Subject: Remote-controlled road-rail shunter for depots

We build workshop equipment for rail depots. Our customers move coaches and wagons in and out of halls all day, and a locomotive is too big and too dear for that. We want a battery road-rail shunter, driven by radio by one person walking beside it. We expect to build 30 a year.

On level track it must tow 300 t at 5 km/h, with 15 kN of pull at the coupler on dry rail. We reckon on 20 kW of traction power at 48 V, which suits the depots' chargers. A charge should give an hour and a half of full-load towing and be restored overnight. If radio or power fails at 5 km/h, the train must stop within 30 m on the level. A dead machine must not block the track.

Off the rails it has to turn on the spot, move straight sideways onto a track between two vehicles, and clear 50 mm of uneven floor. On the rails it may be 4.5 m long, 2.0 m wide and 1.6 m high, so that the operator sees over it. Many hall floors limit it to 5.5 t.

The track is 1,435 mm gauge, and the wheels that run in it need 1,360 mm back to back. The vehicles take a flat tongue, 51 mm thick with a 50 mm eye, at heights from 600 to 890 mm above the rail. Some need an adapter of up to 100 kg. The battery must be vented to EN 62485-3. The machine works in halls and in the open, in rain.

Price matters, but so does a long life: think of the middle of the market. We have our own plate, machining, sheet-metal, welding and paint shops, and regular suppliers for castings, forgings, gears, hydraulics, plastics, rubber and electronics.

**Design reasoning**

**Grip decides the machine**

The hard number is 15 kN of pull from at most 5.5 t. Driven steel wheels grip with about 0.2 of their load, so they would need 15 / 0.2 = 75 kN, or 7.6 t. Rubber on dry rail gives nearly three times that grip. So solid rubber tyres drive on the rail heads and on the floor alike, and small flanged wheels only guide.

The rated mass is 5,000 kg. I check grip at 4,650 kg, my estimate for the bare machine, as less weight is the worse case. The guide axles take 5.1 kN each, which leaves (45.6 - 10.2) / 4 = 8.9 kN a tyre. A 15 kN pull at 890 mm, your highest coupler, over a 2,250 mm wheelbase, takes 3.0 kN off each tyre of one axle. At a friction of 0.585 those still grip with 3.4 kN. The controller therefore shares the torque by load: 3.4 kN for a light tyre and, while starting, 4.1 kN for a heavy one. The motor's peak allows 1,150 / 0.2665 = 4.3 kN.

**Four corners that steer past a right angle**

Sideways travel needs every wheel at 90°. Turning on the spot needs atan(1,125 / 752.5) = 56° the other way. Car-type steering on one axle does neither. A lifting turntable under the belly turns the machine but doesn't carry it sideways. I take four equal corners, each steering 92° outward and 57° inward. One central motor would have to drive through joints that follow those 149°, so each corner gets its own gear motor, which swings with the wheel.

The tyres stand 1,505 mm apart, over the rail heads. With 229 mm of width each, that makes the machine 1,734 mm wide.

Each motor gives 28 N m. Through 40:1 at 90% that is 1,008 N m, or 3.8 kN at a radius of 266.5 mm, and 15.1 kN from four, up to 4.3 km/h. At 5 km/h the 20 kW still leave about 13 kN. I assume 6 kN of train drag.

A tyre turning on the spot scrubs with about 11.4 kN × 0.7 × 70 mm = 560 N m. The steering servo gives 2.4 N m × 512 × 0.8 = 983 N m through its planetary reducer, and I rate it at 900.

**Kingpin and suspension**

The tyre stands centrally under the kingpin, so its weight doesn't bend the pin. Four disc springs give each wheel 10 mm of travel, and a sliding spline passes the steering torque. Two taper roller bearings in the frame carry the sleeve in which the pin slides, so the reducer sees only torque.

A sliding tyre pushes with 8 kN at the ground. On bushes 105 mm apart, the upper one takes 8 × 644 / 105 = 49 kN. In the pin's 51.5 mm neck, 84 mm lower, that makes 307 MPa, about half the yield of tempered 42CrMo4. Notch and fatigue must be added to that sum before release.

**Guide wheels that fold up**

A vertical slide at each guide wheel would need two columns an axle, kept level with each other. Instead a cross bar carries both wheels on 132 mm cranks, and one 50 mm cylinder turns it through a rocker and links. Raised, the flanges hang 75 mm over the floor, or about 63 once tyres and springs have settled. Fully down, the treads reach 21 mm below the unloaded tyres, so they can follow the rail.

At 28 bar the cylinder pushes with 5.5 kN, which gives 5.1 kN on the axle. More would come off the driving tyres. An accumulator keeps the pressure up while the wheels follow the rail.

**A coupler that rises instead of tilting**

A 1,110 mm bar on a fixed pivot would tilt 7.5° to cover the height range, and 15 kN would then lift or press with 2 kN. The light tyres have no grip to spare for that. So the whole clevis rides on a vertical slide at the end wall, driven by a self-locking screw jack. Its limit switches stand at 585 and 915 mm. Carriage, bar and adapter weigh some 250 kg, or 2.5 kN. With an estimated 3 kN of friction the jack lifts 5.5 kN and is rated for 7.

The slide runs on greased bronze strips. The bar swings 11° each way on a pin in a rubber bush, and its head unbolts for other couplings.

**Weight where it helps**

The frame is mostly S355 plate, 12.7 to 38.1 mm thick in its main members. Strength alone would allow less, but the mass is wanted for grip. At 30 a year, plasma- and laser-cut plate needs no patterns, which a cast frame would. Welding pulls such a frame out of true, so bearing seats and slideway pads are finished afterwards, with tools carried to the frame.

The same thinking picks the battery. Twenty-four lead-acid gel cells weigh 984 kg. Lithium would save weight that we would then put back as steel, at a higher price. The cells lie low between the axles, in a tray on each side. The trays vent over their ends under drip lips, and foam seals keep the gas out of the centre bay.

**Current, air and cables**

The battery feeds a 630 A fuse, two 800 A contactors in series and a bus bar block. Drives stand on both faces of one upright aluminium plate in a narrow cabinet. Two roof fans blow filtered air in, and it leaves by the louvres.

Motor cables leave the cabinet through the deck, pass the ends of the trays and run through the hollow corner arms to a junction box on each. From there a slack loop follows each swinging motor. Hoses run clamped under the outriggers, clear of the coupler carriage.

**Stopping and recovery**

Each motor has a spring brake of 20 N m, which makes 20 × 40 / 0.2665 = 3.0 kN at the tyre. With gear drag it is 3.3, and on dry rail the light tyres grip with 3.6. At 5 km/h, 305 t carry 294 kJ, or 74 kJ a brake, of the 120 it bears. A hand pump raises the guide axles without power, and a lever on each motor latches its brake off.

**Building and servicing it**

First comes the welded frame, then guide axles and couplers. The corners are built on a bench and raised into their housings. Power pack and wired plate follow, then the filled trays, swung in sideways by crane, and last the cabinet. A tray comes out the same way. The cabinet sides unlatch once two screws each are out.

**Check against the brief**

- 300 t at 5 km/h, 15 kN: towing met by calculation on dry rail; starting with 15 kN to be tested there, as a light tyre must pass 3.4 kN and grips with no more at an assumed friction, and ballast must go in if it slips; at 5 km/h it pulls 13 kN, which is 2 short. Holding 15 kN there takes 15 × 1.39 / 0.9 = 23 kW, against the 20 kW you reckon on: is 13 kN enough at that speed? Wet rail will not give 15 kN.
- 20 kW at 48 V: met, four motors of 5 kW.
- Towing time: to be tested. 700 Ah × 48 V × 0.8 = 27 kWh, against some 11 kW drawn, suggests over two hours. At the full 20 kW, or 490 A, 700 × 0.8 / 490 = 1.1 hours at best is a miss: is that your full load? It would take cells of well over 900 Ah, as lead cells yield less at such a current.
- Overnight charge: to be tested; the socket is rated at 160 A.
- Stop within 30 m: met by calculation on dry rail, 294 kJ / 12 kN = 24.5 m with no train drag at all. That leaves 5.5 m, or 4 s, to which radio time-out and brake delay must be set. To be tested on wet rail, which must give at least 294 / 30 = 9.8 kN, and 12 kN if the delay takes all of its 4 s.
- Recovery without power: to be tested with the wheels straight, as brakes and guide wheels are released by hand. If it dies with the wheels turned, it is a miss: each steering servo needs a shaft end for a hand crank, which the model doesn't have yet.
- Turning on the spot and sideways travel: met, 57° and 92° against 56° and 90°.
- Floor clearance of 50 mm: met on new tyres, about 63 mm; they must be changed before 13 mm of wear.
- Size: met, 4,080 × 1,734 × 1,453 mm with the wheels straight.
- Mass: met, rated at 5,000 kg and estimated at 4,650 kg bare.
- Gauge and back-to-back size: met, 2 × 680 = 1,360 mm.
- Coupler from 600 to 890 mm: met at the bottom, to be tested at the top. The loaded machine reaches about 903 mm, which leaves 13 mm for tyre wear and for the bar's sag in its rubber bush.
- Tongue and eye: met, 50.8 and 50 mm.
- 100 kg adapter: to be tested. The jack can lift it, but it hangs 1.1 m out from the rubber bush and makes the bar sag further, so the bush's stiffness is needed first.
- EN 62485-3: to be confirmed; each tray has about 130 cm² of vent each way, to be checked against the charger's final current.
- Rain: to be tested.
- Price: not costed.
- Long life: not shown; wear, fatigue and battery cycles have to be worked out.

Weak spots remain. At 57° the drive motor passes the corner arm with an estimated 6.5 mm, from which weld tolerances must still be taken. The first slope of the guide flange holds about 2.2 kN sideways, no more than the coupler may push at its swing stop; the main flange behind it holds 2.8 kN. Once a wheel starts to climb, it carries the stiff axle's whole 5.1 kN instead of half, which raises these to 4.3 and 5.7 kN against the coupler's 2.2. Nothing on the machine detects people, so safety on the track rests with the operator and the stop buttons. The radio therefore drives only while an enabling switch on its transmitter is held. Letting go opens the receiver's stop relays, and the machine brakes to a stand. A 105 dB horn in the base of the beacon sounds for two seconds before each start. Off the rails, scanners must also stop the machine short of anyone in its way, at some cost. That need is missed: I still have to work out where they can see past the swinging wheels, the guide axles and the couplers, how they bear rain, and how far ahead they must look at each speed.

The model that follows doesn't have the scanners yet, and I won't release it without them.

design.py (build123d, millimetres) builds the pieces and their assembly, and ends with product, the parts list, where each made piece names the folder of its shop programs. Its other words: bodies: what moves as one, the first standing still; joins: how the copies of a body hold; joints: a tree, each at 0 in the pose drawn; stops: copies that meet at the end of a range; loops: pins that close a linkage; couples: gears, screws, belts and cables; rolls: how it runs on the floor; springs: their two ends; cables: drawn only; order: each copy with the way it comes from, and how far; show: about six seconds of the product at work; along: threaded on before the wire is fixed; yearly: how many are made in a year; spec: the ratings, loads, sizes and flows of such a product; drives: what moves each axis; tools: tool points with their payload. Part 1 of 5:

FILE: design.py
"""Battery road-rail shunter, 300 t: four steered wheel drives, a rail guide axle and a lifting coupler at each end.

x runs across the track, y along it, and the tyres stand on z = 0. But for its cabinet, the machine is the same when turned half round,
so the sizes are those of the end at +y and the side at +x. Names ending in _Z are heights above the rail.
"""
import math

from build123d import *


# Stock plate and sheet
T1, T2, T3, T5, T6, T10, T13, T19, T25, T32, T38, T51 = 1.52, 1.9, 3.04, 4.76, 6.35, 9.53, 12.7, 19.05, 25.4, 31.75, 38.1, 50.8
PITCH = {3: 0.5, 4: 0.7, 5: 0.8, 6: 1, 8: 1.25, 10: 1.5, 12: 1.75, 16: 2, 20: 2.5}  # ISO metric coarse
CLEAR = {3: 3.4, 4: 4.5, 5: 5.5, 6: 6.6, 8: 9, 10: 11, 12: 13.5, 16: 17.5}  # ISO 273 medium
CLINCH_HOLE = 8.7  # self-clinching nut M6
NIPPLE_HOLE = (8, 1, 8)  # thread, pitch and depth for a grease nipple DIN 71412

# Main axes
KING_X, KING_Y = 1505 / 2, 1125  # steering axes, over the rail heads
TYRE_D, TYRE_W, RIM_D, TYRE_BAND = 533, 229, 381, 6  # press-on tyre 21 x 9 x 15, on its steel band
AXLE_Z = TYRE_D / 2
STEER_IN, STEER_OUT = 57, 92  # the drive motor swings toward the frame, and away from it
SPRING_TRAVEL = 10
SHAFT_Y, SHAFT_Z, CRANK = 1655, 175, 132  # guide shaft, and the throw of its cranks
SWING_Y, BAR_Z, LIFT, RAISE = 850, 875, 300, 50  # coupler pin, height of the bar, its travel down and up from there

# Frame
HALF_WIDTH, WALL_IN, DECK_Z, BAY_Z = 812, 636, 725, 361
WALL_OUT = WALL_IN + T25
SILL_H, SILL_W, SILL_WALL = 88.9, 50.8, 7.94
FRAME_Z = BAY_Z - T25 - SILL_H
SPINE_OUT = 324
SPINE_IN = SPINE_OUT - T32
WINDOW_X, WINDOW_Z = (335, 685), (405, 590)
LEDGE_X, LEDGE_W = 323, 40
PAD_W, PAD_L = 122, 232
FLOOR_Z = FRAME_Z + T38  # top of the centre floor
HATCH_X, HATCH_L = (72, 282), 1150  # the two openings in the deck
DUCT_Y, DUCT_Z = 621, 650  # the harness runs between tray and end wall
DUCT_CABLES = [(20, DUCT_Z - 11), (16, DUCT_Z + 11)]  # diameter and height of the wheel motor's cable and the servo's
DUCT_ACROSS = (18, 0)  # they run this far outboard of an arm's middle, so that their bends clear the end wall's cut edge
DUCT_SEAL_T, DUCT_SQUEEZE = 20, 4  # the foam is cut this much over its notch, and 3% under what passes through it
HOSE_X, HOSE_Y, HOSE_Z, HOSE_D = 230, 545, 222, 13  # the hoses run under the outrigger and come up through the floor
SENSE_X, SENSE_D = 196, 5  # a sensor's lead runs beside each hose
CLAMP_X, CLAMP_Y, CLAMP_H = (HOSE_X + SENSE_X) / 2, (700, 790), 26
FLOOR_HOLE, SENSE_Y = (80, 110, 20), HOSE_Y - 20  # width, length and corner of the way for a hose and its lead
FLOOR_DRAIN_D = 8  # the fans keep air flowing out of it

# Corner arm; its y is measured from the steering axis
ARM_W = 2 * (HALF_WIDTH - KING_X)
ARM_ROOT = WALL_OUT - KING_Y
WEB_IN = 41
RELIEF_Y, RELIEF_RAMP = (-290, -200), 30  # the drive motor swings in beside the inboard web here
ARCH_Y, ARCH_FOOT_Z, ARCH_R, WEB_FOOT_Z = -355, 300, 125, 262
EYE_Y = -424
BOX_Y, BOX_W, BOX_L, BOX_H, BOX_SCREWS = -260, 96, 140, 76, 188  # junction box

# Steering head
HOUSING_D, HOUSING_Z, HOUSING_TOP_Z = 210, 622, 740
KING_BEARING = (90, 160, 32.5, 30, 26, 16.4, 21, 16, 14.16, 255.5)  # 30218
KING_CONE_Z = (636, 736)  # backs of the two inner rings
KING_SEAL = (160, 180, 12)  # the lower inner ring passes through it
SKIRT_D, SKIRT_Z = 196, 605
SKIRT_HOLES = 178  # for a pin spanner, while the nut is tightened
SLEEVE_TOP_Z, DOG_W, DOG_H = 786, 24, 12
KINGPIN_D, KING_BUSH, KING_BUSH_Z = 60, (60, 65, 30), (629, 734)
KING_JOURNAL_D, KING_TOP_Z = 50, KING_BUSH_Z[1] + KING_BUSH[2]  # the kingpin's upper end passes through the sleeve's spline
TEETH, MODULE, FLANK_ANGLE, BACKLASH = 37, 1.5, 25, 0.1  # the kingpin's sliding involute spline, cut with a gear hob; its backlash allows for the quench
TOOTH_TIP_D, TOOTH_ROOT_D, SLEEVE_TIP_D, SLEEVE_ROOT_D = (MODULE * (TEETH + more) for more in (2, -2.5, -1.8, 2.3))
KING_NECK_D, KING_NECK_Z, KING_SPLINE_Z, SLEEVE_SPLINE_Z = 51.5, 660, (679, 722), 683  # the hob runs out in the neck
GREASE_WAY_D, GREASE_RING, GREASE_Z = 6, (86, 8), 676  # through the spacer, round a groove in the sleeve, and on to spline and bushes
DISC_SPRING, SPRING_H = (125, 64, 5), 33  # four DIN 2093 B discs in series, 34 free
KING_FLANGE_D, KING_SCREWS, KING_RIM_HOLE = 180, 152, (7, 10)
KING_FLANGE_Z = SKIRT_Z - SPRING_TRAVEL
SPLINE, STEER_HUB_TOP_Z = (8, 46, 54, 9), 812  # ISO 14: teeth, root, tip and width
REDUCER_D, REDUCER_W, REDUCER_FOOT, REDUCER_SCREWS, REDUCER_TOP_Z = 172, 164, 14, 190, 918
SERVO_W, SERVO_FLANGE, SERVO_SCREWS, SERVO_HEAD_Z, SERVO_TOP_Z = 138, 14, 204, 1047, 1203
STEER_RATIO, DRIVE_RATIO = 512, 40

# Wheel carrier and axle; their x is measured outward from the steering axis
CARRIER_W, CARRIER_TOP_Z, CARRIER_NOSE = 280, 577, 88
CARRIER_UNDER_Z = CARRIER_TOP_Z - T38
LEG_IN = -170.5
LEG_OUT = LEG_IN + T38
GUSSET_L, GUSSET_H = 160, 36
AXLE_BEARING = (60, 110, 23.75, 22, 19, 11.8, 19, 14.93, 13.13, 187.2)  # 30212
AXLE_CONE_X = (-152, -42)  # backs of the two inner rings
AXLE_SEAL = (85, 110, 12)
AXLE_COLLAR_D, AXLE_SHIM = 70, (60, 75, 1)  # between the two inner rings
TORQUE_BUSH, GEAR_GAP = (12.2, 30, 18), 2  # bore, outside, inner sleeve; the gearbox stands clear of the leg
BARREL_X, BARREL_SPIGOT, BARREL_FLANGE, BARREL_SCREWS = (-168, -27), 130, 16, 170  # axle housing
AXLE_END_X, GEAR_BORE, GEAR_SCREWS = -390, 50, 230
AXLE_NUT, GEAR_RECESS_D = (80, 14), 96  # the nut stands out of housing and leg for a hook spanner, in the recess of the gearbox's flange
GEAR_SHOULDER_X = BARREL_X[0] - AXLE_NUT[1] - 2
BARREL_FLANGE_D, AXLE_NIPPLE_ANGLE, AXLE_GREASE_WAY = 200, -30, (52, 5)  # the nipple points out between leg and tyre; depth and diameter
DISC_X, HUB_END_X, PILOT_D, WHEEL_SCREWS = -4, 23, 108, 160
RIM_BORE, RIM_LAND, RIM_LAND_W = 363, 349.25, 30  # the disc is centred in the turned bore, and stops on the land
CAP_T = 10
MOTOR_X = -290
TERMINAL_X, TERMINAL_Z, TERMINAL_W = (-186, -80), (378, 488), 120  # from the crossing of motor axis and axle

# Outrigger and guide axle
OUTRIGGER_Z = 262  # top face
OUTRIGGER_UNDER_Z = OUTRIGGER_Z - T25
RIB_IN, RIB_W, RIB_H, RIB_END_Y = 183, 66.675, 95.25, 1518
RIB_MITRE = 50  # one saw cut runs the nose out to an edge, the rib being too long for the mill
ROOT_X, KNEE_Y, TIP_X, TIP_Y, CROTCH_Y = 262, 1325, 616, (1566, 1750), 1518
BRIDGE_Y, SLOT_X = (955, 1125), 40.5  # the plate between the ribs that carries the cylinder
BLOCK_X, BLOCK_W, BLOCK_L, BLOCK_H, BLOCK_SCREWS = 520, 95, 177.8, 103, 120
BLOCK_PLATE_W = 70
BLOCK_Z = OUTRIGGER_UNDER_Z - BLOCK_H  # underside
CROSS_BAR_D, CROSS_BAR_WALL, CROSS_BAR_L = 53.975, 14.287, 1000
CRANK_SEAT, SHAFT_BEARING = 50, (50, 75, 35, 28, 66)  # GE 50 ES: bore, outside, widths of inner and outer ring, ball
CRANK_X = BLOCK_X + BLOCK_W + 1.5
SHAFT_BEARING_X = CRANK_X - SHAFT_BEARING[2] / 2
FLANGE_X, FLANGE_D, GUIDE_WHEEL_W = 1360 / 2, 200, 90  # 1360 back to back, for 1435 gauge
GUIDE_BEARING, GUIDE_BEARING_AT = (40, 80, 18), (2, 58)  # two 6208, set far apart against the push on the flange
GUIDE_GAP = GUIDE_BEARING_AT[1] - GUIDE_BEARING_AT[0] - GUIDE_BEARING[2]
GUIDE_SHOULDER, GUIDE_CAP_SCREWS = 49, 100
PIN_D, PIN_GROOVE, LEVER_R, LEVER_ANGLE = 25, (23.9, 1.3), 72, 136
PIN_BUSH_D, LEVER_BUSH_L, LINK_BUSH_L, ROCKER_BUSH_L, PIN_OUTLET_D = 28, 30, 10, 12, 3  # bronze bushes, greased through the pins
ROCKER_Y, ROCKER_Z, ROCKER_R, ROCKER_ANGLE = 1490, 190, 130, 130
LINK_X, ROCKER_X = 16.4, 26.5  # inner faces
RAM_CLOSED, RAM_STROKE, RAM_PORTS, RAM_SENSOR = 305, 100, (55, 191), (90, 48)  # cylinder 50/30 x 100, and the socket of its stroke sensor
COVER_Y, COVER_TOP_Z, COVER_SLOPE = (955, 1220), 484, 75
COVER_SCREW_X, COVER_SCREW_Y = RIB_IN + RIB_W / 2, (COVER_Y[0] + 30, COVER_Y[1] - 30)
RIB_TOP_Z = OUTRIGGER_Z + RIB_H
SENSOR_X = 56


def polar(centre, radius, angle):
    return Vector(*centre) + Vector(radius, 0).rotate(Axis.Z, angle)


def bearing_of(a, b):
    """The direction from a to b, in degrees."""
    return math.degrees(math.atan2(b.Y - a.Y, b.X - a.X))


def elbow(a, reach_a, b, reach_b):
    """The pin at those distances from a and b, on the left of the way from a to b."""
    span = (b - a).length
    return polar(a, reach_a, bearing_of(a, b) + math.degrees(math.acos((reach_a**2 + span**2 - reach_b**2) / (2 * reach_a * span))))


# Pins of the guide linkage as (y, z), wheels raised
SHAFT_AT, ROCKER_AT = Vector(SHAFT_Y, SHAFT_Z), Vector(ROCKER_Y, ROCKER_Z)
KNUCKLE_AT, LEVER_AT = polar(ROCKER_AT, ROCKER_R, ROCKER_ANGLE), polar(SHAFT_AT, LEVER_R, LEVER_ANGLE)
RAM_AT = KNUCKLE_AT - Vector(RAM_CLOSED, 0)
LINK_L = round((LEVER_AT - KNUCKLE_AT).length, 3)
KNUCKLE_DOWN = elbow(RAM_AT, RAM_CLOSED + RAM_STROKE, ROCKER_AT, ROCKER_R)
GUIDE_SWING = LEVER_ANGLE - bearing_of(SHAFT_AT, elbow(KNUCKLE_DOWN, LINK_L, SHAFT_AT, LEVER_R))  # 79 degrees, which takes the treads 21 below the tyres

# Coupler
STRIP_T, WAY_Z, WAY_OUT, SPACER_W, SPACER_T, KEEPER_W = T3, (250, 722), RIB_IN - 9, 25.4, 22.225, 44.45  # slideways, clear of the ribs' welds
WAY_PAD_T = 8  # as faced on the welded frame
WAY_Y = WALL_OUT + WAY_PAD_T
SLOT_Y = WAY_Y + STRIP_T + SPACER_T / 2  # middle of the slot and of the slide plate
WAY_SCREW_X, WAY_SCREW_Z = WAY_OUT - SPACER_W / 2, (300, 365, 430, 505, 580, 645, 695)
DOWEL_D, DOWEL_L, DOWEL_Z = 10, 50, (332, 612)
DOWEL_DEPTH, PUNCH_HOLE = 19, 5  # a dowel is shut in between the floor of its hole and the keeper, and is driven out from behind
SLIDE_PLAY, LAND_X = 0.5, WAY_OUT - KEEPER_W - 2  # pads and lands are both milled after welding; the lands begin clear of the post's welds
LINER_X, LINER_TAB, LINER_TAB_Z = WAY_OUT - SPACER_W - STRIP_T / 2, 30, (365, 585)  # bronze at the sides too, tabbed into the strips
SLIDE_Y, SLIDE_HALF = SLOT_Y - T25 / 2, LINER_X - STRIP_T / 2 - SLIDE_PLAY / 2
WAY_NIPPLE = (139, 470)
POST_HALF, POST_FRONT_Y, POST_Z = 120, 905, (430, 790)
POST_UNDER_Z = POST_Z[1] - T25
SHELF_Z, SHELF_W, SHELF_L = 250, 100, 221  # the shelf under the screw jack
JACK_Y, JACK_LEAD, JACK_SCREWS, NUT_SCREWS, NUT_H = 741, 6, (76, 60), 58, 50
COLLAR_HOLE = 43  # the jack's stop collar enters it, wherever the nut floats
JACK_Z = SHELF_Z + T19
JACK_CABLE_Z = JACK_Z + 38
CLEVIS_Y, CLEVIS_HALF, CLEVIS_TOP_Z, CLEVIS_LEAN = (768, 1005), 105, 983, 16
CLEVIS_IN = CLEVIS_HALF - T13
CLEVIS_GAP_Z = (POST_Z[1] + T19, CLEVIS_TOP_Z - T19)
SWING_PIN_D, EYE_D, EYE_BORE, EYE_H, EYE_FLAT, PIN_SCREW_Y = 40, 160, 70, 148, 48, 28
PIN_SCREW_SHOULDER = (8, 10)  # diameter and length, on the screw that keeps the swing pin
BAR_D, BAR_WALL, BAR_END_Y = 120.65, 12.7, 1750
COUPLING_D, COUPLING_T, COUPLING_PILOT, COUPLING_SCREWS = 222, 22, 80, (130, 110)
TONGUE_W, TONGUE_EYE_Y, TONGUE_EYE_D = 158.75, 1960, 50
SWING_REACH = CLEVIS_Y[1] - SWING_Y
SWING = math.degrees(math.acos(BAR_D / 2 / math.hypot(CLEVIS_IN, SWING_REACH)) - math.atan2(SWING_REACH, CLEVIS_IN))  # until the bar meets a cheek

# Battery
TRAY_X, TRAY_HALF, TRAY_END_Y, LID_Z, LID_SKIRT = (331.5, 809.5), 633, 607, 722, 24
TRAY_MID_X, TRAY_W, TRAY_H = sum(TRAY_X) / 2, TRAY_X[1] - TRAY_X[0], LID_Z - T3 - BAY_Z
TRAY_SCREW_X, TRAY_SCREW_Y = (420, 640), TRAY_END_Y + T25 / 2  # they go in from below
TRAY_VENT = 36  # gas leaves over the tray's ends, under the lid, then up beside the end wall or through its window: 130 cm2 each way (EN 62485-3)
LID_LIP_W, LID_LIP_H, LID_LIP_Y = 440, 18, WALL_IN - 12  # a drip lip hoods each vent, and sheds the rain outside the tray
DRAIN_D, DRAIN_Y = (10, 16), (-TRAY_SCREW_Y, -555, 0, 555, TRAY_SCREW_Y)  # in tray and bay floor, between the rows of cells and outside the ends
TRAY_EAR_X, TRAY_EAR_W, TRAY_EYE_D = 160, 56, 24  # for four crane hooks
CELL_W, CELL_L, CELL_H, CELL_PLAY, POLE_Y = 227, 198, 305, 0.8, 55
PACKER, PACKER_Y = (440, 290, 6), 290  # they take up the room that is left for tolerances, and are chosen to suit
LEAD_Y, POLE_Z, LEAD_Z = 2.5 * (CELL_L + CELL_PLAY) + POLE_Y, 684, 690  # the battery leads leave the last poles, and rise to the sockets
MAIN_D, TRAY_SOCKET_D, TRAY_SOCKET_L, TRAY_PLUG_L = 22, 32, 40, 50  # cable of 150 mm2, and its connectors
BOSS_D, BOSS_L, BOSS_ROOM = 30, 15, 6  # a boss holds each socket outside the room of the cells, and the lid's skirt is notched round it
HANDLE_X, HANDLE_Y = 600, 280

# Cabinet
CABINET_HALF, CABINET_TOP_Z, CABINET_FOOT_Z = 633, 1291, 730
PANEL_HALF, ROOF_HALF, SIDE_TOP_X, SIDE_LEAN, SIDE_EDGE_X = 292, 301, 306, 2, 278
ROOF_Z = CABINET_TOP_Z - T2  # top face
FOLD_R, LIP = 2, 34
FOOT_SCREW_X, ROOF_SCREW_X, PANEL_SCREW_Y = (-220, 0, 220), 220, CABINET_HALF - 20
SIDE_SCREW_X, SIDE_SCREW_Y = 281, 480
SIDE_H = (CABINET_TOP_Z - CABINET_FOOT_Z) / math.cos(math.radians(SIDE_LEAN))
LOUVRE, LOUVRE_PITCH, LOUVRE_COUNT, LOUVRE_AT = (86, 14, 6), (151, 22), (8, 7), 187  # length, width, height; middle of the field
LATCH, LATCH_AT, LATCH_SCREWS = (124, 62), (270, 60), 142
STOP_AT = (-520, 442)
RAIL_X, RAIL_L = 309.5, 800  # the side lies against it and the latches catch behind it
KEY_AT, SOCKET_AT, SOCKET, SOCKET_SCREWS = (130, 0), (130, -125), (80, 50), (100, 44)  # key switch and charging socket, from the middle of the rear end
COWL_W, COWL_L, COWL_Z = 350, 660, (1318, 1360)
COWL_RAIL_X, COWL_RAIL_L, COWL_SCREW = 140, 560, (122, 240)
INLET_L, INLET_PITCH, INLET_COUNT, INLET_Z, FILTER_T = 125, 135, 4, (1326, 1347), 10  # air inlets in the rails, up behind the cowl's skirt
FAN_Y, FAN_W, FAN_H, FAN_SCREWS, FAN_LEAD = 130, 140, 25, 124.5, (45, 28)
ROOF_LEAD_D, JACK_LEAD_D, PLATE_LEAD_D = 16, 22, 24  # holes for grommets
ROOF_GASKET, FAN_GASKET = (5, 15), 1.5  # free sizes
FAN_Z = ROOF_Z + 0.8 * FAN_GASKET
AERIAL_AT = (230, 450)  # behind the cowl, with a free view along the track
LAMP_Y, LAMP_SCREWS, BEACON_AT, BEACON_SCREWS = 575, 204, (-130, 445), 60
ROOF_LEADS = [BEACON_AT, *[at for s in (1, -1) for at in ((0, s * LAMP_Y), (FAN_LEAD[0], s * FAN_LEAD[1]))]]

# Electrics
PLATE_L, PLATE_Z = 1120, (727, 1265)
FOOT_W, FOOT_Y, FOOT_HOLE = 63.5, (-480, 0, 480), 36  # the angle under the mounting plate
PACK_X, PACK_SCREWS = 177, (150, 300)
PUMP_X, PUMP_Z, PUMP_PAD, PUMP_FOOT, PUMP_SCREWS = 276, 500, (95.25, 110), 8, (70, 76)  # hand pump, on the rear end wall
PUMP_PIVOT, PUMP_PORTS, PUMP_SWING = (62, 72), [(60, -75), (26, -75)], 40  # y and z of its lever's pin and of its two ports
PUMP_HOSE_X, PUMP_HOSE_Y, PUMP_HOSE_HOLE = PACK_X + 48, (360, 430), 25  # its hoses come up through the floor
RELEASE_Z, RELEASE_D = 535, 14  # spindle of a wheel brake's hand release, above the axle
BOARD, BOARD_SCREWS, BOARD_AT, BOARD_LIFT = (160, 100, 1.6), (150, 90), (0, 1000), 15
BOARD_PLUGS = {"supply": (56, -38), "valves": (18, -38), "controller": (-36, -38),
               "front lamp": (-56, 38), "front fan": (-28, 38), "beacon": (0, 38), "rear fan": (28, 38), "rear lamp": (56, 38)}
PLUG_H = 10
PLATE_HOLES = [(0, 1067), (280, 1067)]  # the CAN bus and the stop line pass through the plate
SINK_H, SINK_GAP, SINK_PITCH = 40, 7, 10  # the fins of an inverter
UNIT_FOOT, TERMINAL_ROW = 4, 28  # the terminals lie this far from a unit's upper and lower end
UNITS = {  # width, height, depth; face of the mounting plate; middles as (y, z)
    "Traction inverter": ((165, 230, 130), -1, [(-420, 1135), (-140, 1135), (140, 1135), (420, 1135)]),
    "Battery plug": ((90, 130, 45), -1, [(-495, 880)]),
    "Main fuse": ((50, 130, 45), -1, [(-330, 880)]),
    "Main contactor": ((80, 130, 80), -1, [(-215, 880), (-125, 880)]),
    "Bus bar block": ((300, 110, 130), -1, [(75, 870)]),
    "Converter": ((130, 150, 60), -1, [(310, 880)]),
    "Steering drive": ((80, 170, 110), 1, [(-380, 1160), (-480, 1160), (480, 1160), (380, 1160)]),
    "Controller": ((200, 150, 60), 1, [(0, 1160)]),
    "Radio receiver": ((110, 150, 50), 1, [(-220, 1160)]),
    "Safety relay": ((46, 140, 110), 1, [(220, 1160)]),
    "Lift drive": ((80, 130, 50), 1, [(-430, 900), (430, 900)]),
}

# Key sections of DIN 6885 by shaft: width, height, depth in the shaft, depth in the hub
KEYS = {19: (6, 6, 3.5, 2.8), 50: (14, 9, 5.5, 3.8), 60: (18, 11, 7, 4.4)}
# Keys as shaft, length, x of the middle, and whether the seat runs out at the shaft's end (form C)
HUB_KEY, GEAR_KEY, CRANK_KEY = (AXLE_BEARING[0], 56, -7, True), (GEAR_BORE, 110, -305, False), (CRANK_SEAT, 36, CRANK_X + 19, True)

SEAT, PRESS, RUN = 0.02, 0.03, 0.08  # a bearing's shaft seat m5 is this much over its size; a press fit or housing seat N7 this tight; a running pin this much under
SLIP = 0.02  # a seat g6, for a ring that stands still or is taken off to set the bearings, is this much under
BASE, TOP = (Align.CENTER, Align.CENTER, Align.MIN), (Align.CENTER, Align.CENTER, Align.MAX)
BOTH = (1, -1)


# ---------------------------------------------------------------- sketches and features that many pieces share

def datum(x, y):
    """A plane for drawing in the machine's own figures, with the piece's origin at (x, y)."""
    return Plane(origin=(-x, -y, 0))


def span(xs, ys, radius=0):
    """A rectangle between two x and two y."""
    with BuildSketch() as sketch:
        with Locations((sum(xs) / 2, sum(ys) / 2)):
            Rectangle(abs(xs[1] - xs[0]), abs(ys[1] - ys[0]))
        if radius:
            fillet(sketch.vertices(), radius)
    return sketch.sketch


def half_section(outside, inside=(), edge=1.0):
    """Half the section of a turned piece. Steps run up from z = 0 as (diameter, length) or (from, to, length); square outer edges are chamfered."""
    def run(steps):
        ends = [sum(step[-1] for step in steps[:k]) for k in range(len(steps) + 1)]
        return [p for step, low, high in zip(steps, ends, ends[1:]) for p in (Vector(step[0] / 2, low), Vector(step[-2] / 2, high))]

    ring = run(outside) + run(inside or [(0, sum(step[-1] for step in outside))])[::-1]
    ring = [p for p, before in zip(ring, ring[-1:] + ring) if (p - before).length > 1e-6]
    points = []
    for before, p, after in zip(ring[-1:] + ring, ring, ring[1:] + ring[:1]):
        come, go = p - before, after - p
        size = min(edge, come.length / 2.5, go.length / 2.5)
        square = come.normalized().cross(go.normalized()).Z > 0.99 and min(come.length, go.length) > 0.6
        points += [p - come.normalized() * size, p + go.normalized() * size] if square and p.X > 0 and size else [p]
    with BuildSketch(Plane.XZ) as sketch:
        Polygon(*points, align=None)
    return sketch.sketch


def folded(plane, t, radius, *middle):
    """The section of a sheet whose middle runs through the points, with bends of that inner radius."""
    middle = [Vector(p) for p in middle]
    ways = [(b - a).normalized() for a, b in zip(middle, middle[1:])]
    corners = []
    for side in BOTH:
        for p, come, go in list(zip(middle, ways[:1] + ways, ways + ways[-1:]))[::side]:
            turn = come.cross(go).Z * side
            mitre = (come + go).rotate(Axis.Z, 90) / (1 + come.dot(go))
            corners.append((p + mitre * (side * t / 2), 0 if abs(turn) < 1e-6 else radius if turn > 0 else radius + t))
    with BuildSketch(plane) as sketch:
        Polygon(*[p for p, _ in corners[::-1]], align=None)
        for p, r in corners:
            if r:
                fillet(sketch.vertices().sort_by_distance(p)[0], r)
    return sketch.sketch


def tapped(size, depth):
    """A blind thread at each location, with its core hole three pitches deeper."""
    Cylinder(size / 2, depth, align=TOP, mode=Mode.SUBTRACT)
    Cylinder(round(size - PITCH[size] + 0.01, 1) / 2, depth + 3 * PITCH[size], align=TOP, mode=Mode.SUBTRACT)


def countersunk(size):
    """A seat for an ISO 10642 screw at each location."""
    CounterSinkHole(CLEAR[size] / 2, 1.12 * size, counter_sink_angle=90)


def grease_way(depth, d=NIPPLE_HOLE[0] - NIPPLE_HOLE[1]):
    """A nipple's thread at each location, and a way that goes on to that depth."""
    size, pitch, length = NIPPLE_HOLE
    for across, deep in ((size, length), (size - pitch, length + 3 * pitch), (d, depth)):
        Cylinder(across / 2, deep, align=TOP, mode=Mode.SUBTRACT)


def lead_in(part, d, size=0.5, ends=(0, -1)):
    """Chamfers the mouths of the bores of that diameter, at the lower end (0), the upper one (-1) or both."""
    levels = part.edges().filter_by(GeomType.CIRCLE).filter_by(lambda edge: abs(2 * edge.radius - d) < 0.001).group_by(Axis.Z)
    chamfer([edge for end in ends for edge in levels[end]], size)


def key_seat(shaft, length, z, runs_out=False):
    """A keyway on the +x side of a shaft along z; it is closed, or runs out toward +z."""
    width, _, depth, _ = KEYS[shaft]
    with BuildSketch(Plane.YZ.offset(shaft / 2 - depth)) as sketch:
        with Locations((0, z + runs_out * width / 2)):
            SlotOverall(length + runs_out * width, width, rotation=90)
    return sketch.sketch


def spline_teeth(tip, width):
    """The straight-sided teeth of the steering spline, as a star."""
    with BuildSketch() as sketch:
        for k in range(SPLINE[0] // 2):
            Rectangle(tip, width, rotation=360 * k / SPLINE[0])
    return sketch.sketch


def spline_gaps(inner, outer, in_sleeve):
    """The gaps of the kingpin's spline, or of the sleeve's, between two diameters. A tooth of the kingpin points to +x."""
    def involute(d):
        angle = math.acos(MODULE * TEETH * math.cos(math.radians(FLANK_ANGLE)) / d)
        return math.tan(angle) - angle

    def flank(s):
        for d in (inner, (inner + outer) / 2, outer):
            lean = involute(d) - involute(MODULE * TEETH)
            yield polar((0, 0), d / 2, s * math.degrees(math.pi / 2 / TEETH + (-lean if in_sleeve else lean + BACKLASH / MODULE / TEETH)))

    left, right = list(flank(1)), list(flank(-1))
    with BuildSketch() as gap:
        with BuildLine():
            ThreePointArc(*right)
            Line(right[-1], left[-1])
            ThreePointArc(*left[::-1])
            Line(left[0], right[0])
        make_face()
    with BuildSketch() as sketch:
        with PolarLocations(0, TEETH, 0 if in_sleeve else 180 / TEETH):
            add(gap.sketch)
    return sketch.sketch


def key_way(shaft):
    """The keyway on the +x side of a bore."""
    width, _, _, depth = KEYS[shaft]
    return span((0, shaft / 2 + depth), (-width / 2, width / 2))


def facing(at, way, x_way=None):
    """The place at that point whose z points that way."""
    return Plane(origin=at, z_dir=way, x_dir=x_way).location


def circle_of(d, count, start=0):
    return PolarLocations(d / 2, count, start).local_locations


def grid_of(x, y):
    return [Pos(sx * x / 2, sy * y / 2) for sx in BOTH for sy in BOTH]


# ---------------------------------------------------------------- frame

def make_end_wall():
    with BuildPart() as wall:
        with BuildSketch(datum(0, FRAME_Z)):
            add(span((-HALF_WIDTH, HALF_WIDTH), (FRAME_Z, DECK_Z)))
            for s in BOTH:
                add(span([s * x for x in WINDOW_X], WINDOW_Z, 12), mode=Mode.SUBTRACT)
                with Locations((s * (KING_X - 2), DUCT_Z)):
                    SlotOverall(78, 64, mode=Mode.SUBTRACT)  # harness into the corner arm
                with Locations(*[(s * WAY_SCREW_X, z) for z in WAY_SCREW_Z]):
                    Circle(12 / 2, mode=Mode.SUBTRACT)
                with Locations(*[(s * WAY_SCREW_X, z) for z in DOWEL_Z]):
                    Circle(PUNCH_HOLE / 2, mode=Mode.SUBTRACT)
            with Locations((0, JACK_CABLE_Z)):
                Circle(JACK_LEAD_D / 2, mode=Mode.SUBTRACT)
        extrude(amount=T25)
        with Locations(*[(s * WAY_SCREW_X, z - FRAME_Z, DOWEL_DEPTH) for s in BOTH for z in DOWEL_Z]):
            Cylinder(DOWEL_D / 2, DOWEL_DEPTH, align=TOP, mode=Mode.SUBTRACT)
            Cone(DOWEL_D / 2, 0, 0.3 * DOWEL_D, align=BASE, mode=Mode.SUBTRACT)
    return wall.part


def duct_notch(s, spare=0):
    """The way through a spine wall for the harness and a battery lead; it runs out at the top and the end."""
    return span((s * (LEAD_Y - 30 - spare), s * (WALL_IN + 30)), (DUCT_Z - 45 - spare, DECK_Z + 30), 15)


def make_duct_seal():
    """It keeps battery gas out of the centre bay and the cabinet."""
    with BuildPart() as seal:
        with BuildSketch(datum(DUCT_Y, DUCT_Z)):
            add(duct_notch(1, DUCT_SQUEEZE))
            add(span((0, WALL_IN + 1), (0, DECK_Z - T13 + DUCT_SQUEEZE)), mode=Mode.INTERSECT)
            for d, at in [(TRAY_SOCKET_D, (LEAD_Y, LEAD_Z)), *[(d, (DUCT_Y, z)) for d, z in DUCT_CABLES]]:
                with Locations(at):
                    Circle(0.97 * d / 2, mode=Mode.SUBTRACT)
        extrude(amount=DUCT_SEAL_T / 2, both=True)
    return seal.part


def make_spine_wall():
    top = DECK_Z - T13
    with BuildPart() as wall:
        with BuildSketch(datum(0, FRAME_Z)):
            add(span((-WALL_IN, WALL_IN), (FRAME_Z, top)))
            for s in BOTH:
                add(duct_notch(s), mode=Mode.SUBTRACT)
        extrude(amount=T32)
    return wall.part


def make_bay_floor():
    with BuildPart() as floor:
        with BuildSketch(datum(SPINE_OUT, 0)):
            add(span((SPINE_OUT, HALF_WIDTH), (-WALL_IN, WALL_IN)))
            with Locations(*[(x, s * TRAY_SCREW_Y) for x in TRAY_SCREW_X for s in BOTH]):
                Circle(CLEAR[12] / 2, mode=Mode.SUBTRACT)
            with Locations(*[(TRAY_MID_X, y) for y in DRAIN_Y]):
                Circle(DRAIN_D[1] / 2, mode=Mode.SUBTRACT)
        extrude(amount=T25)
    return floor.part


def make_centre_floor():
    with BuildPart() as floor:
        with BuildSketch():
            Rectangle(2 * SPINE_IN, 2 * WALL_IN)
            with GridLocations(2 * CLAMP_X, 2 * HOSE_Y, 2, 2):
                RectangleRounded(*FLOOR_HOLE, mode=Mode.SUBTRACT)
            with Locations(*[(PUMP_HOSE_X, y) for y in PUMP_HOSE_Y]):
                Circle(PUMP_HOSE_HOLE / 2, mode=Mode.SUBTRACT)
            Circle(FLOOR_DRAIN_D / 2, mode=Mode.SUBTRACT)
        extrude(amount=T38)
        with Locations((PACK_X, 0, T38)), GridLocations(*PACK_SCREWS, 2, 2):
            tapped(10, 18)
    return floor.part


def make_floor_seal():
    """It shuts the centre bay against the track. Hose and lead are laid in through slits, which close as it is pushed home."""
    width, length, corner = FLOOR_HOLE
    with BuildPart() as seal:
        with BuildSketch():
            RectangleRounded(width + DUCT_SQUEEZE, length + DUCT_SQUEEZE, corner + DUCT_SQUEEZE / 2)
            for d, x, y, angle in ((HOSE_D, HOSE_X, HOSE_Y, 0), (SENSE_D, SENSE_X, SENSE_Y, 180)):
                with Locations(Pos(x - CLAMP_X, y - HOSE_Y) * Rot(0, 0, angle)):
                    Circle(0.97 * d / 2, mode=Mode.SUBTRACT)
                    Rectangle(width, 0.5, align=(Align.MIN, Align.CENTER), mode=Mode.SUBTRACT)
        extrude(amount=DUCT_SEAL_T / 2, both=True)
    return seal.part


def make_pump_pad():
    with BuildPart() as pad:
        Box(*PUMP_PAD, T19, align=TOP)
        with GridLocations(*PUMP_SCREWS, 2, 2):
            tapped(8, 11)
    return pad.part


def make_deck():
    with BuildPart() as deck:
        with BuildSketch():
            Rectangle(2 * SPINE_OUT, 2 * WALL_IN)
            for s in BOTH:
                add(span([s * x for x in HATCH_X], (-HATCH_L / 2, HATCH_L / 2), 20), mode=Mode.SUBTRACT)
            with Locations(*[(x, s * PANEL_SCREW_Y) for x in FOOT_SCREW_X for s in BOTH], *[(T10 / 2 + FOOT_HOLE, y) for y in FOOT_Y]):
                Circle(8 / 2, mode=Mode.SUBTRACT)
        extrude(amount=T13)
    return deck.part


def make_sill():
    with BuildPart() as sill:
        with BuildSketch():
            add(span((-SILL_H / 2, SILL_H / 2), (0, SILL_W)))
            add(span((SILL_WALL - SILL_H / 2, SILL_H / 2 - SILL_WALL), (SILL_WALL, SILL_W)), mode=Mode.SUBTRACT)
        extrude(amount=WALL_IN, both=True)
    return sill.part


def make_jack_pad():
    with BuildPart() as pad:
        with BuildSketch():
            RectangleRounded(PAD_W, PAD_L, 10)
        extrude(amount=T13)
    return pad.part


def make_wall_ledge():
    with BuildPart() as ledge:
        Box(KING_X - ARM_W / 2 - LEDGE_X, LEDGE_W, T13, align=BASE)
    return ledge.part


def make_latch_rail():
    with BuildPart() as rail:
        Box(T13, T25, RAIL_L)
    return rail.part


def make_arm_web():
    nose, top = -math.sqrt((HOUSING_D / 2) ** 2 - WEB_IN**2), DECK_Z - T25
    with BuildPart() as web:
        with BuildSketch(datum(ARM_ROOT, top)) as outline:
            Polygon((ARM_ROOT, top), (ARM_ROOT, WEB_FOOT_Z), (ARCH_Y - T10, ARCH_FOOT_Z), (ARCH_Y - T10, HOUSING_Z + T10), (nose, HOUSING_Z + T10), (nose, top), align=None)
            fillet(outline.vertices().sort_by_distance((ARCH_Y, HOUSING_Z))[0], ARCH_R + T10)
        extrude(amount=T13)
    return web.part


def arm_relief(start):
    """The strip that takes the arm's edge at -x back to its web, from that y until past the drive motor. The web is bevelled there for its weld."""
    edge, web = -ARM_W / 2, -WEB_IN - T13
    with BuildSketch() as strip:
        Polygon((edge, start - RELIEF_RAMP), (web, start), (web, RELIEF_Y[1]), (edge, RELIEF_Y[1] + RELIEF_RAMP), align=None)
    return strip.sketch


def make_arm_top():
    """Two of the four lie turned over, so that the relief is inboard on each arm."""
    with BuildPart() as top:
        with BuildSketch(datum(0, ARM_ROOT)):
            add(span((-ARM_W / 2, ARM_W / 2), (ARM_ROOT, 0)))
            add(arm_relief(RELIEF_Y[0]), mode=Mode.SUBTRACT)
            Circle(HOUSING_D / 2 + 0.1, mode=Mode.SUBTRACT)
            with Locations((0, EYE_Y)):
                Circle(20 / 2, mode=Mode.SUBTRACT)
            with Locations((0, BOX_Y)):
                SlotOverall(100, 64, rotation=90, mode=Mode.SUBTRACT)  # harness
                with GridLocations(0, BOX_SCREWS, 1, 2):
                    Circle(6 / 2, mode=Mode.SUBTRACT)
        extrude(amount=T25)
    return top.part


def make_arm_arch():
    """Its origin is the lower end, on the side of the wheel; x runs up the arch."""
    rise, run = HOUSING_Z - ARCH_FOOT_Z, -ARCH_Y
    with BuildPart() as arch:
        extrude(folded(Plane.XZ, T10, ARCH_R, (0, -T10 / 2), (rise + T10 / 2, -T10 / 2), (rise + T10 / 2, run)), amount=ARM_W / 2, both=True)
        with Locations(facing((rise, 0, run), (1, 0, 0))):
            Cylinder(HOUSING_D / 2 + 0.1, 3 * T10, mode=Mode.SUBTRACT)
        with BuildSketch(Plane((0, 0, run), x_dir=(0, 1, 0), z_dir=(1, 0, 0))):  # flush with both webs, but for a lip at the housing
            add(arm_relief(ARM_ROOT))
            mirror(about=Plane.YZ)
        extrude(amount=rise + T10, mode=Mode.SUBTRACT)
    return arch.part


def make_steering_housing():
    height, seat = HOUSING_TOP_Z - HOUSING_Z, KING_BEARING[1] - PRESS
    lower, upper = KING_CONE_Z[0] + KING_BEARING[2] - HOUSING_Z, KING_CONE_Z[1] - KING_BEARING[2] - HOUSING_Z
    with BuildPart() as housing:
        revolve(half_section([(HOUSING_D, height)], [(KING_SEAL[1], KING_SEAL[2] + 1), (seat, lower - KING_SEAL[2] - 1), (148, upper - lower), (seat, height - upper)]), Axis.Z)
        with Locations((0, 0, height)), PolarLocations(REDUCER_SCREWS / 2, 8, 22.5):
            tapped(10, 20)
        with Locations(facing((HOUSING_D / 2, 0, (lower + upper) / 2), (1, 0, 0))):  # grease way
            Cylinder(8 / 2, 9, align=TOP, mode=Mode.SUBTRACT)
            Cylinder(7 / 2, 40, align=TOP, mode=Mode.SUBTRACT)
    return housing.part


def make_outrigger():
    half = [(ROOT_X, WALL_OUT), (ROOT_X, KNEE_Y), (TIP_X, TIP_Y[0]), (TIP_X, TIP_Y[1]), (BLOCK_X, TIP_Y[1]), (RIB_IN, CROTCH_Y)]
    with BuildPart() as plate:
        with BuildSketch(datum(0, WALL_OUT)):
            Polygon(*half, *[(-x, y) for x, y in half[::-1]], align=None)
            add(span((-RIB_IN, RIB_IN), (0, BRIDGE_Y[0]), 15), mode=Mode.SUBTRACT)  # the coupler carriage sinks in here
            add(span((-SLOT_X, SLOT_X), (BRIDGE_Y[1], SHAFT_Y), 15), mode=Mode.SUBTRACT)
            with Locations((0, SHAFT_Y)), GridLocations(2 * BLOCK_X + BLOCK_W, BLOCK_SCREWS, 2, 2):
                Circle(16 / 2, mode=Mode.SUBTRACT)
        extrude(amount=T25)
        with Locations(*[Pos(s * CLAMP_X, y - WALL_OUT) * Rot(180, 0, 0) for s in BOTH for y in CLAMP_Y]):  # hose clamps
            tapped(6, 12)
    return plate.part


def make_outrigger_rib():
    length = RIB_END_Y - WALL_OUT
    with BuildPart() as rib:
        with BuildSketch(Plane.XZ):
            Polygon((0, 0), (length, 0), (length - RIB_H * math.tan(math.radians(RIB_MITRE)), RIB_H), (0, RIB_H), align=None)
        extrude(amount=RIB_W / 2, both=True)
        with Locations(*[(y - WALL_OUT, 0, RIB_H) for y in COVER_SCREW_Y]):
            tapped(6, 12)
    return rib.part


def ear(reach, width, t, hole):
    """A round-ended plate with a hole at its origin and a foot at x = reach."""
    with BuildPart() as plate:
        with BuildSketch():
            with BuildLine():
                Polyline((0, width / 2), (reach, width / 2), (reach, -width / 2), (0, -width / 2))
                ThreePointArc((0, -width / 2), (-width / 2, 0), (0, width / 2))
            make_face()
            Circle(hole / 2, mode=Mode.SUBTRACT)
        extrude(amount=t)
        if hole == PIN_D:
            lead_in(plate, PIN_D)
    return plate.part


def make_rocker_lug():
    with BuildPart() as plate:
        with BuildSketch() as outline:
            add(span((-30, OUTRIGGER_UNDER_Z - ROCKER_Z), (-110, CROTCH_Y - ROCKER_Y)))
            fillet(outline.vertices().group_by(Axis.X)[0], 25)
            Circle(PIN_D / 2, mode=Mode.SUBTRACT)
        extrude(amount=T19)
        lead_in(plate, PIN_D)
    return plate.part


def make_ram_lug():
    return ear(RAM_AT.Y - OUTRIGGER_Z, 56, T10, PIN_D)


def make_sensor_tab():
    return ear(KNUCKLE_AT.Y - OUTRIGGER_Z, 30, T10, 12)


def make_jack_shelf():
    with BuildPart() as shelf:
        with BuildSketch(datum(0, WALL_OUT)):
            add(span((-SHELF_W / 2, SHELF_W / 2), (WALL_OUT, WALL_OUT + SHELF_L)))
            with Locations((0, JACK_Y)), GridLocations(*JACK_SCREWS, 2, 2):
                Circle(8 / 2, mode=Mode.SUBTRACT)
        extrude(amount=T19)
    return shelf.part


# ---------------------------------------------------------------- steering head

def make_steering_sleeve():
    seat, height, room = KING_BEARING[0], SLEEVE_TOP_Z - SKIRT_Z, KING_FLANGE_Z + SPRING_H - SKIRT_Z
    lower, upper = KING_BUSH_Z[0] + KING_BUSH[2] - SKIRT_Z, KING_BUSH_Z[1] - SKIRT_Z  # shoulders for the bushes
    spline, ring = SLEEVE_SPLINE_Z - SKIRT_Z, [GREASE_Z - s * GREASE_RING[1] / 2 for s in BOTH]
    outside = [(SKIRT_D, 15), (KING_SEAL[0], KING_CONE_Z[0] - SKIRT_Z - 17), (108, 2), (seat + SEAT, KING_BEARING[3]), (seat + SEAT, seat - SLIP, 1),
               (seat - SLIP, ring[0] - KING_CONE_Z[0] - KING_BEARING[3] - 1), GREASE_RING, (seat - SLIP, KING_CONE_Z[1] - 6 - ring[1]),
               (seat - 3, 5), (seat, SLEEVE_TOP_Z - KING_CONE_Z[1] + 1)]
    inside = [(DISC_SPRING[0] + 3, room), (KING_BUSH[1], lower - room), (KINGPIN_D + 1, spline - lower), (SLEEVE_TIP_D, upper - spline), (KING_BUSH[1], height - upper)]
    with BuildPart() as sleeve:  # ends in M90 x 2
        revolve(half_section(outside, inside), Axis.Z)
        extrude(spline_gaps(SLEEVE_TIP_D - 0.2, SLEEVE_ROOT_D, True), amount=height, mode=Mode.SUBTRACT)
        with Locations((0, 0, GREASE_Z - SKIRT_Z)):
            Cylinder(GREASE_WAY_D / 2, 2 * seat, rotation=(0, 90, 0), mode=Mode.SUBTRACT)
        with Locations((0, 0, height)):
            Box(2 * seat, DOG_W, DOG_H, align=TOP, mode=Mode.SUBTRACT)
        with PolarLocations(SKIRT_HOLES / 2, 4, 45):
            Hole(7 / 2)
    return sleeve.part


def make_bearing_spacer():
    """It sets the preload of the two steering bearings. To be faced to suit, it lifts out with the upper inner ring."""
    length = KING_CONE_Z[1] - KING_CONE_Z[0] - 2 * KING_BEARING[3]
    with BuildPart() as spacer:
        revolve(half_section([(100, length)], [(KING_BEARING[0] + 0.3, length)]), Axis.Z)
        with Locations((0, 0, GREASE_Z - KING_CONE_Z[0] - KING_BEARING[3])):
            Cylinder(GREASE_WAY_D / 2, 200, rotation=(0, 90, 0), mode=Mode.SUBTRACT)
    return spacer.part


def make_kingpin():
    """Its spline slides in the sleeve's. With half of the teeth bearing, the flanks see 11 MPa as a tyre scrubs, 18 at the rated torque and 30 at the peak."""
    spigot, guide, taper, ramp = 10, SPRING_H - SPRING_TRAVEL - 1, 5, 7
    flange, shank, collar, neck = KING_FLANGE_Z - CARRIER_TOP_Z, KINGPIN_D - 0.05, DISC_SPRING[1] - 0.8, KING_NECK_D
    low, high = KING_SPLINE_Z
    steps = [(shank, spigot), (KING_FLANGE_D, flange), (collar, guide - taper), (collar, shank, taper), (shank, KING_NECK_Z - KING_FLANGE_Z - guide),
             (shank, neck, taper), (neck, low - KING_NECK_Z - taper), (neck, TOOTH_TIP_D, ramp), (TOOTH_TIP_D, high - low - ramp), (KING_JOURNAL_D - 0.05, KING_TOP_Z - high)]
    with BuildPart() as pin:
        revolve(half_section(steps).moved(Pos(0, 0, -spigot)), Axis.Z)
        fillet(pin.edges().filter_by(GeomType.CIRCLE).filter_by_position(Axis.Z, flange, flange).sort_by(SortBy.RADIUS)[0], 1.5)
        with PolarLocations(KING_SCREWS / 2, 6):
            Hole(12 / 2)
        d, depth = KING_RIM_HOLE  # for a hook spanner, while its screws are tightened
        with Locations((0, 0, flange / 2)), PolarLocations(KING_FLANGE_D / 2 - depth, 2, 90), Locations(Rot(0, 90, 0)):
            Cylinder(d / 2, depth + 1, align=BASE, mode=Mode.SUBTRACT)
            Cone(0, d / 2, 0.3 * d, align=TOP, mode=Mode.SUBTRACT)
        with Locations((0, 0, KING_TOP_Z - CARRIER_TOP_Z)):
            tapped(12, 24)
        extrude(spline_gaps(TOOTH_ROOT_D, TOOTH_TIP_D + 0.2, False).moved(Pos(0, 0, low - CARRIER_TOP_Z)), amount=high - low + 1, mode=Mode.SUBTRACT)
    return pin.part


def make_kingpin_cap():
    """The droop stop: a hanging wheel rests with it on the upper bush."""
    return end_cap(KING_BUSH[1] - 2)


def make_steering_hub():
    dog, height, d = DOG_H - 0.5, STEER_HUB_TOP_Z - SLEEVE_TOP_Z, 86
    with BuildPart() as hub:
        revolve(half_section([(d, dog + height)], [(KING_BUSH[1] + 1, dog), (SPLINE[1], height)]), Axis.Z)
        with GridLocations(0, DOG_W - 0.1 + d, 1, 2):
            Box(2 * d, d, dog, align=BASE, mode=Mode.SUBTRACT)
        extrude(spline_teeth(SPLINE[2], SPLINE[3]), amount=dog + height, mode=Mode.SUBTRACT)
    return hub.part


# ---------------------------------------------------------------- wheel carrier, axle and wheel

def make_carrier_top():
    with BuildPart() as top:
        with BuildSketch() as outline:
            add(span((LEG_IN, CARRIER_NOSE), (-CARRIER_W / 2, CARRIER_W / 2)))
            fillet(outline.vertices().group_by(Axis.X)[-1], 20)
        extrude(amount=T38)
        with Locations((0, 0, T38)):
            Hole(KINGPIN_D / 2)
        lead_in(top, KINGPIN_D, 0.8, [-1])
        with Locations(Rot(180, 0, 0)), PolarLocations(KING_SCREWS / 2, 6):
            CounterBoreHole(CLEAR[12] / 2, 20 / 2, 13)
    return top.part

def make_carrier_leg():
    half, top = CARRIER_W / 2, CARRIER_UNDER_Z - AXLE_Z
    with BuildPart() as leg:
        with BuildSketch():
            with BuildLine():
                Polyline((half, 0), (half, top), (-half, top), (-half, 0))
                ThreePointArc((-half, 0), (0, -half), (half, 0))
            make_face()
            Circle(BARREL_SPIGOT / 2, mode=Mode.SUBTRACT)
            with PolarLocations(BARREL_SCREWS / 2, 6):
                Circle(12 / 2, mode=Mode.SUBTRACT)
            with PolarLocations(GEAR_SCREWS / 2, 4, 45):
                Circle(TORQUE_BUSH[1] / 2, mode=Mode.SUBTRACT)
        extrude(amount=T38)
        for d in (BARREL_SPIGOT, TORQUE_BUSH[1]):
            lead_in(leg, d, 0.8, [-1])
    return leg.part


def make_carrier_gusset():
    with BuildPart() as gusset:
        with BuildSketch():
            Polygon((0, 0), (0, -GUSSET_H), (GUSSET_L, -3), (GUSSET_L, 0), align=None)
        extrude(amount=T13)
    return gusset.part


AXLE_NIPPLE = Rot(0, 0, AXLE_NIPPLE_ANGLE) * facing((BARREL_FLANGE_D / 2, 0, LEG_OUT + BARREL_FLANGE / 2 - BARREL_X[0]), (1, 0, 0))


def make_axle_housing():
    length, seat, spigot = BARREL_X[1] - BARREL_X[0], AXLE_BEARING[1] - PRESS, LEG_OUT - BARREL_X[0]
    inner, outer = AXLE_CONE_X[0] + AXLE_BEARING[2] - BARREL_X[0], AXLE_CONE_X[1] - AXLE_BEARING[2] - BARREL_X[0]
    outside = [(BARREL_SPIGOT - 0.15, spigot), (BARREL_FLANGE_D, BARREL_FLANGE), (136, length - spigot - BARREL_FLANGE)]
    with BuildPart() as housing:
        revolve(half_section(outside, [(seat, inner), (100, outer - inner), (seat, length - outer)]), Axis.Z)
        with PolarLocations(BARREL_SCREWS / 2, 6):
            Hole(CLEAR[12] / 2)
        with Locations(AXLE_NIPPLE):
            grease_way(*AXLE_GREASE_WAY)
    return housing.part


def make_seal_ring():
    """The inboard seal runs on it, and the nut clamps the bearing's inner ring through it."""
    length = AXLE_CONE_X[0] - BARREL_X[0]
    with BuildPart() as ring:
        revolve(half_section([(AXLE_SEAL[0], length)], [(AXLE_BEARING[0] + 0.03, length)]), Axis.Z)
    return ring.part


def make_axle():
    """Its collar takes both clamps: the cap screw's through hub and outer bearing ring, and the nut's through seal ring, inner ring and shim."""
    seat, length = AXLE_BEARING[0], HUB_END_X - 1 - AXLE_END_X
    collar = AXLE_CONE_X[0] + AXLE_BEARING[3] + AXLE_SHIM[2], AXLE_CONE_X[1] - AXLE_BEARING[3]
    steps = [(GEAR_BORE - 0.03, GEAR_SHOULDER_X - AXLE_END_X), (seat, BARREL_X[0] + 1 - GEAR_SHOULDER_X), (seat - 3, 4), (seat - SLIP, collar[0] - BARREL_X[0] - 5),
             (AXLE_COLLAR_D, collar[1] - collar[0]), (seat + SEAT, HUB_END_X - 1 - collar[1])]
    with BuildPart() as axle:  # the second step is M60 x 2
        revolve(half_section(steps), Axis.Z)
        with Locations((0, 0, length), Rot(180, 0, 0)):
            tapped(12, 24)
        for (shaft, key, x, runs_out), angle in ((GEAR_KEY, 0), (HUB_KEY, 0), (HUB_KEY, 180)):
            extrude(key_seat(shaft, key, x - AXLE_END_X, runs_out).rotate(Axis.Z, angle), amount=20, mode=Mode.SUBTRACT)
    return axle.part


def make_wheel_hub():
    length, flange = HUB_END_X - AXLE_CONE_X[1], 18
    steps = [(AXLE_SEAL[0], DISC_X - flange - AXLE_CONE_X[1]), (200, flange), (PILOT_D - 0.1, HUB_END_X - DISC_X)]
    with BuildPart() as hub:
        revolve(half_section(steps, [(AXLE_BEARING[0] + SEAT - PRESS, length)]), Axis.Z)
        with PolarLocations(WHEEL_SCREWS / 2, 8, 22.5):
            Hole(12 / 2)
        for angle in (0, 180):
            extrude(key_way(AXLE_BEARING[0]).rotate(Axis.Z, angle), amount=length, mode=Mode.SUBTRACT)
    return hub.part


def end_cap(d):
    with BuildPart() as cap:
        revolve(half_section([(d, CAP_T)]), Axis.Z)
        with Locations((0, 0, CAP_T)):
            countersunk(12)
    return cap.part


def make_axle_cap():
    return end_cap(PILOT_D - 2)


def make_rim():
    dish = (TYRE_W - RIM_LAND_W) / 2
    with BuildPart() as rim:  # tyre seat 381 x 229
        revolve(half_section([(RIM_D + 0.09, TYRE_W)], [(RIM_BORE, dish), (RIM_LAND, RIM_LAND_W), (RIM_BORE, dish)]), Axis.Z)
    return rim.part


def make_wheel_disc():
    land = RIM_LAND_W / 2 - DISC_X  # this much of it lies free inside the rim's land
    with BuildPart() as disc:
        revolve(half_section([(RIM_LAND - 6, land), (RIM_BORE - 0.1, T25 - land)], [(PILOT_D, T25)]), Axis.Z)
        with PolarLocations(WHEEL_SCREWS / 2, 8, 22.5):
            Hole(CLEAR[12] / 2)
    return disc.part


# ---------------------------------------------------------------- guide axle

def make_cross_bar():
    with BuildPart() as bar:
        with BuildSketch():
            Circle(CROSS_BAR_D / 2)
            Circle(CROSS_BAR_D / 2 - CROSS_BAR_WALL, mode=Mode.SUBTRACT)
        extrude(amount=CROSS_BAR_L / 2, both=True)
    return bar.part


def make_journal():
    """Its origin is the end of the cross bar. The crank's screw clamps the bearing's inner ring against its shoulder."""
    spigot, collar, shoulder, ring = 30, BLOCK_X - 3 - CROSS_BAR_L / 2, CRANK_X - SHAFT_BEARING[2], CRANK_SEAT - 0.04
    steps = [(CROSS_BAR_D - 2 * CROSS_BAR_WALL - 0.4, spigot), (72, collar), (57, shoulder - BLOCK_X + 3),
             (ring, SHAFT_BEARING[2]), (ring, CRANK_SEAT - RUN, 1), (CRANK_SEAT - RUN, T38 - 1.75)]
    with BuildPart() as journal:
        revolve(half_section(steps, edge=0.5).moved(Pos(0, 0, -spigot)), Axis.Z)
        with Locations((0, 0, sum(step[-1] for step in steps[1:]))):
            tapped(12, 24)
        extrude(key_seat(*CRANK_KEY[:2], CRANK_KEY[2] - CROSS_BAR_L / 2, CRANK_KEY[3]), amount=20, mode=Mode.SUBTRACT)
    return journal.part


def make_guide_lever():
    with BuildPart() as lever:
        with BuildSketch():
            with Locations((LEVER_R / 2, 0)):
                SlotCenterToCenter(LEVER_R, 48)
            Circle(CROSS_BAR_D / 2 + 0.1, mode=Mode.SUBTRACT)  # saddle on the cross bar
            with Locations((LEVER_R, 0)):
                Circle(PIN_BUSH_D / 2, mode=Mode.SUBTRACT)
        extrude(amount=T32)
        lead_in(lever, PIN_BUSH_D)
    return lever.part


BLOCK_NIPPLE, BLOCK_GREASE_WAY = facing((BLOCK_L / 2, 0, SHAFT_BEARING_X - BLOCK_X), (1, 0, 0)), (BLOCK_L - SHAFT_BEARING[1]) / 2 + 1  # to the bearing's groove


def make_bearing_block():
    top = OUTRIGGER_UNDER_Z - SHAFT_Z
    with BuildPart() as block:
        with BuildSketch():
            add(span((-BLOCK_L / 2, BLOCK_L / 2), (top - BLOCK_H, top)))
        extrude(amount=BLOCK_W)
        with Locations((0, 0, BLOCK_W)):
            CounterBoreHole(SHAFT_BEARING[4] / 2, (SHAFT_BEARING[1] - PRESS) / 2, BLOCK_X + BLOCK_W - SHAFT_BEARING_X + SHAFT_BEARING[3] / 2)
        lead_in(block, SHAFT_BEARING[1] - PRESS, 0.8, [-1])
        with Locations(*[facing((s * BLOCK_SCREWS / 2, top, BLOCK_W / 2), (0, 1, 0)) for s in BOTH]):
            Hole(CLEAR[16] / 2)
        with Locations(BLOCK_NIPPLE):
            grease_way(BLOCK_GREASE_WAY)
    return block.part
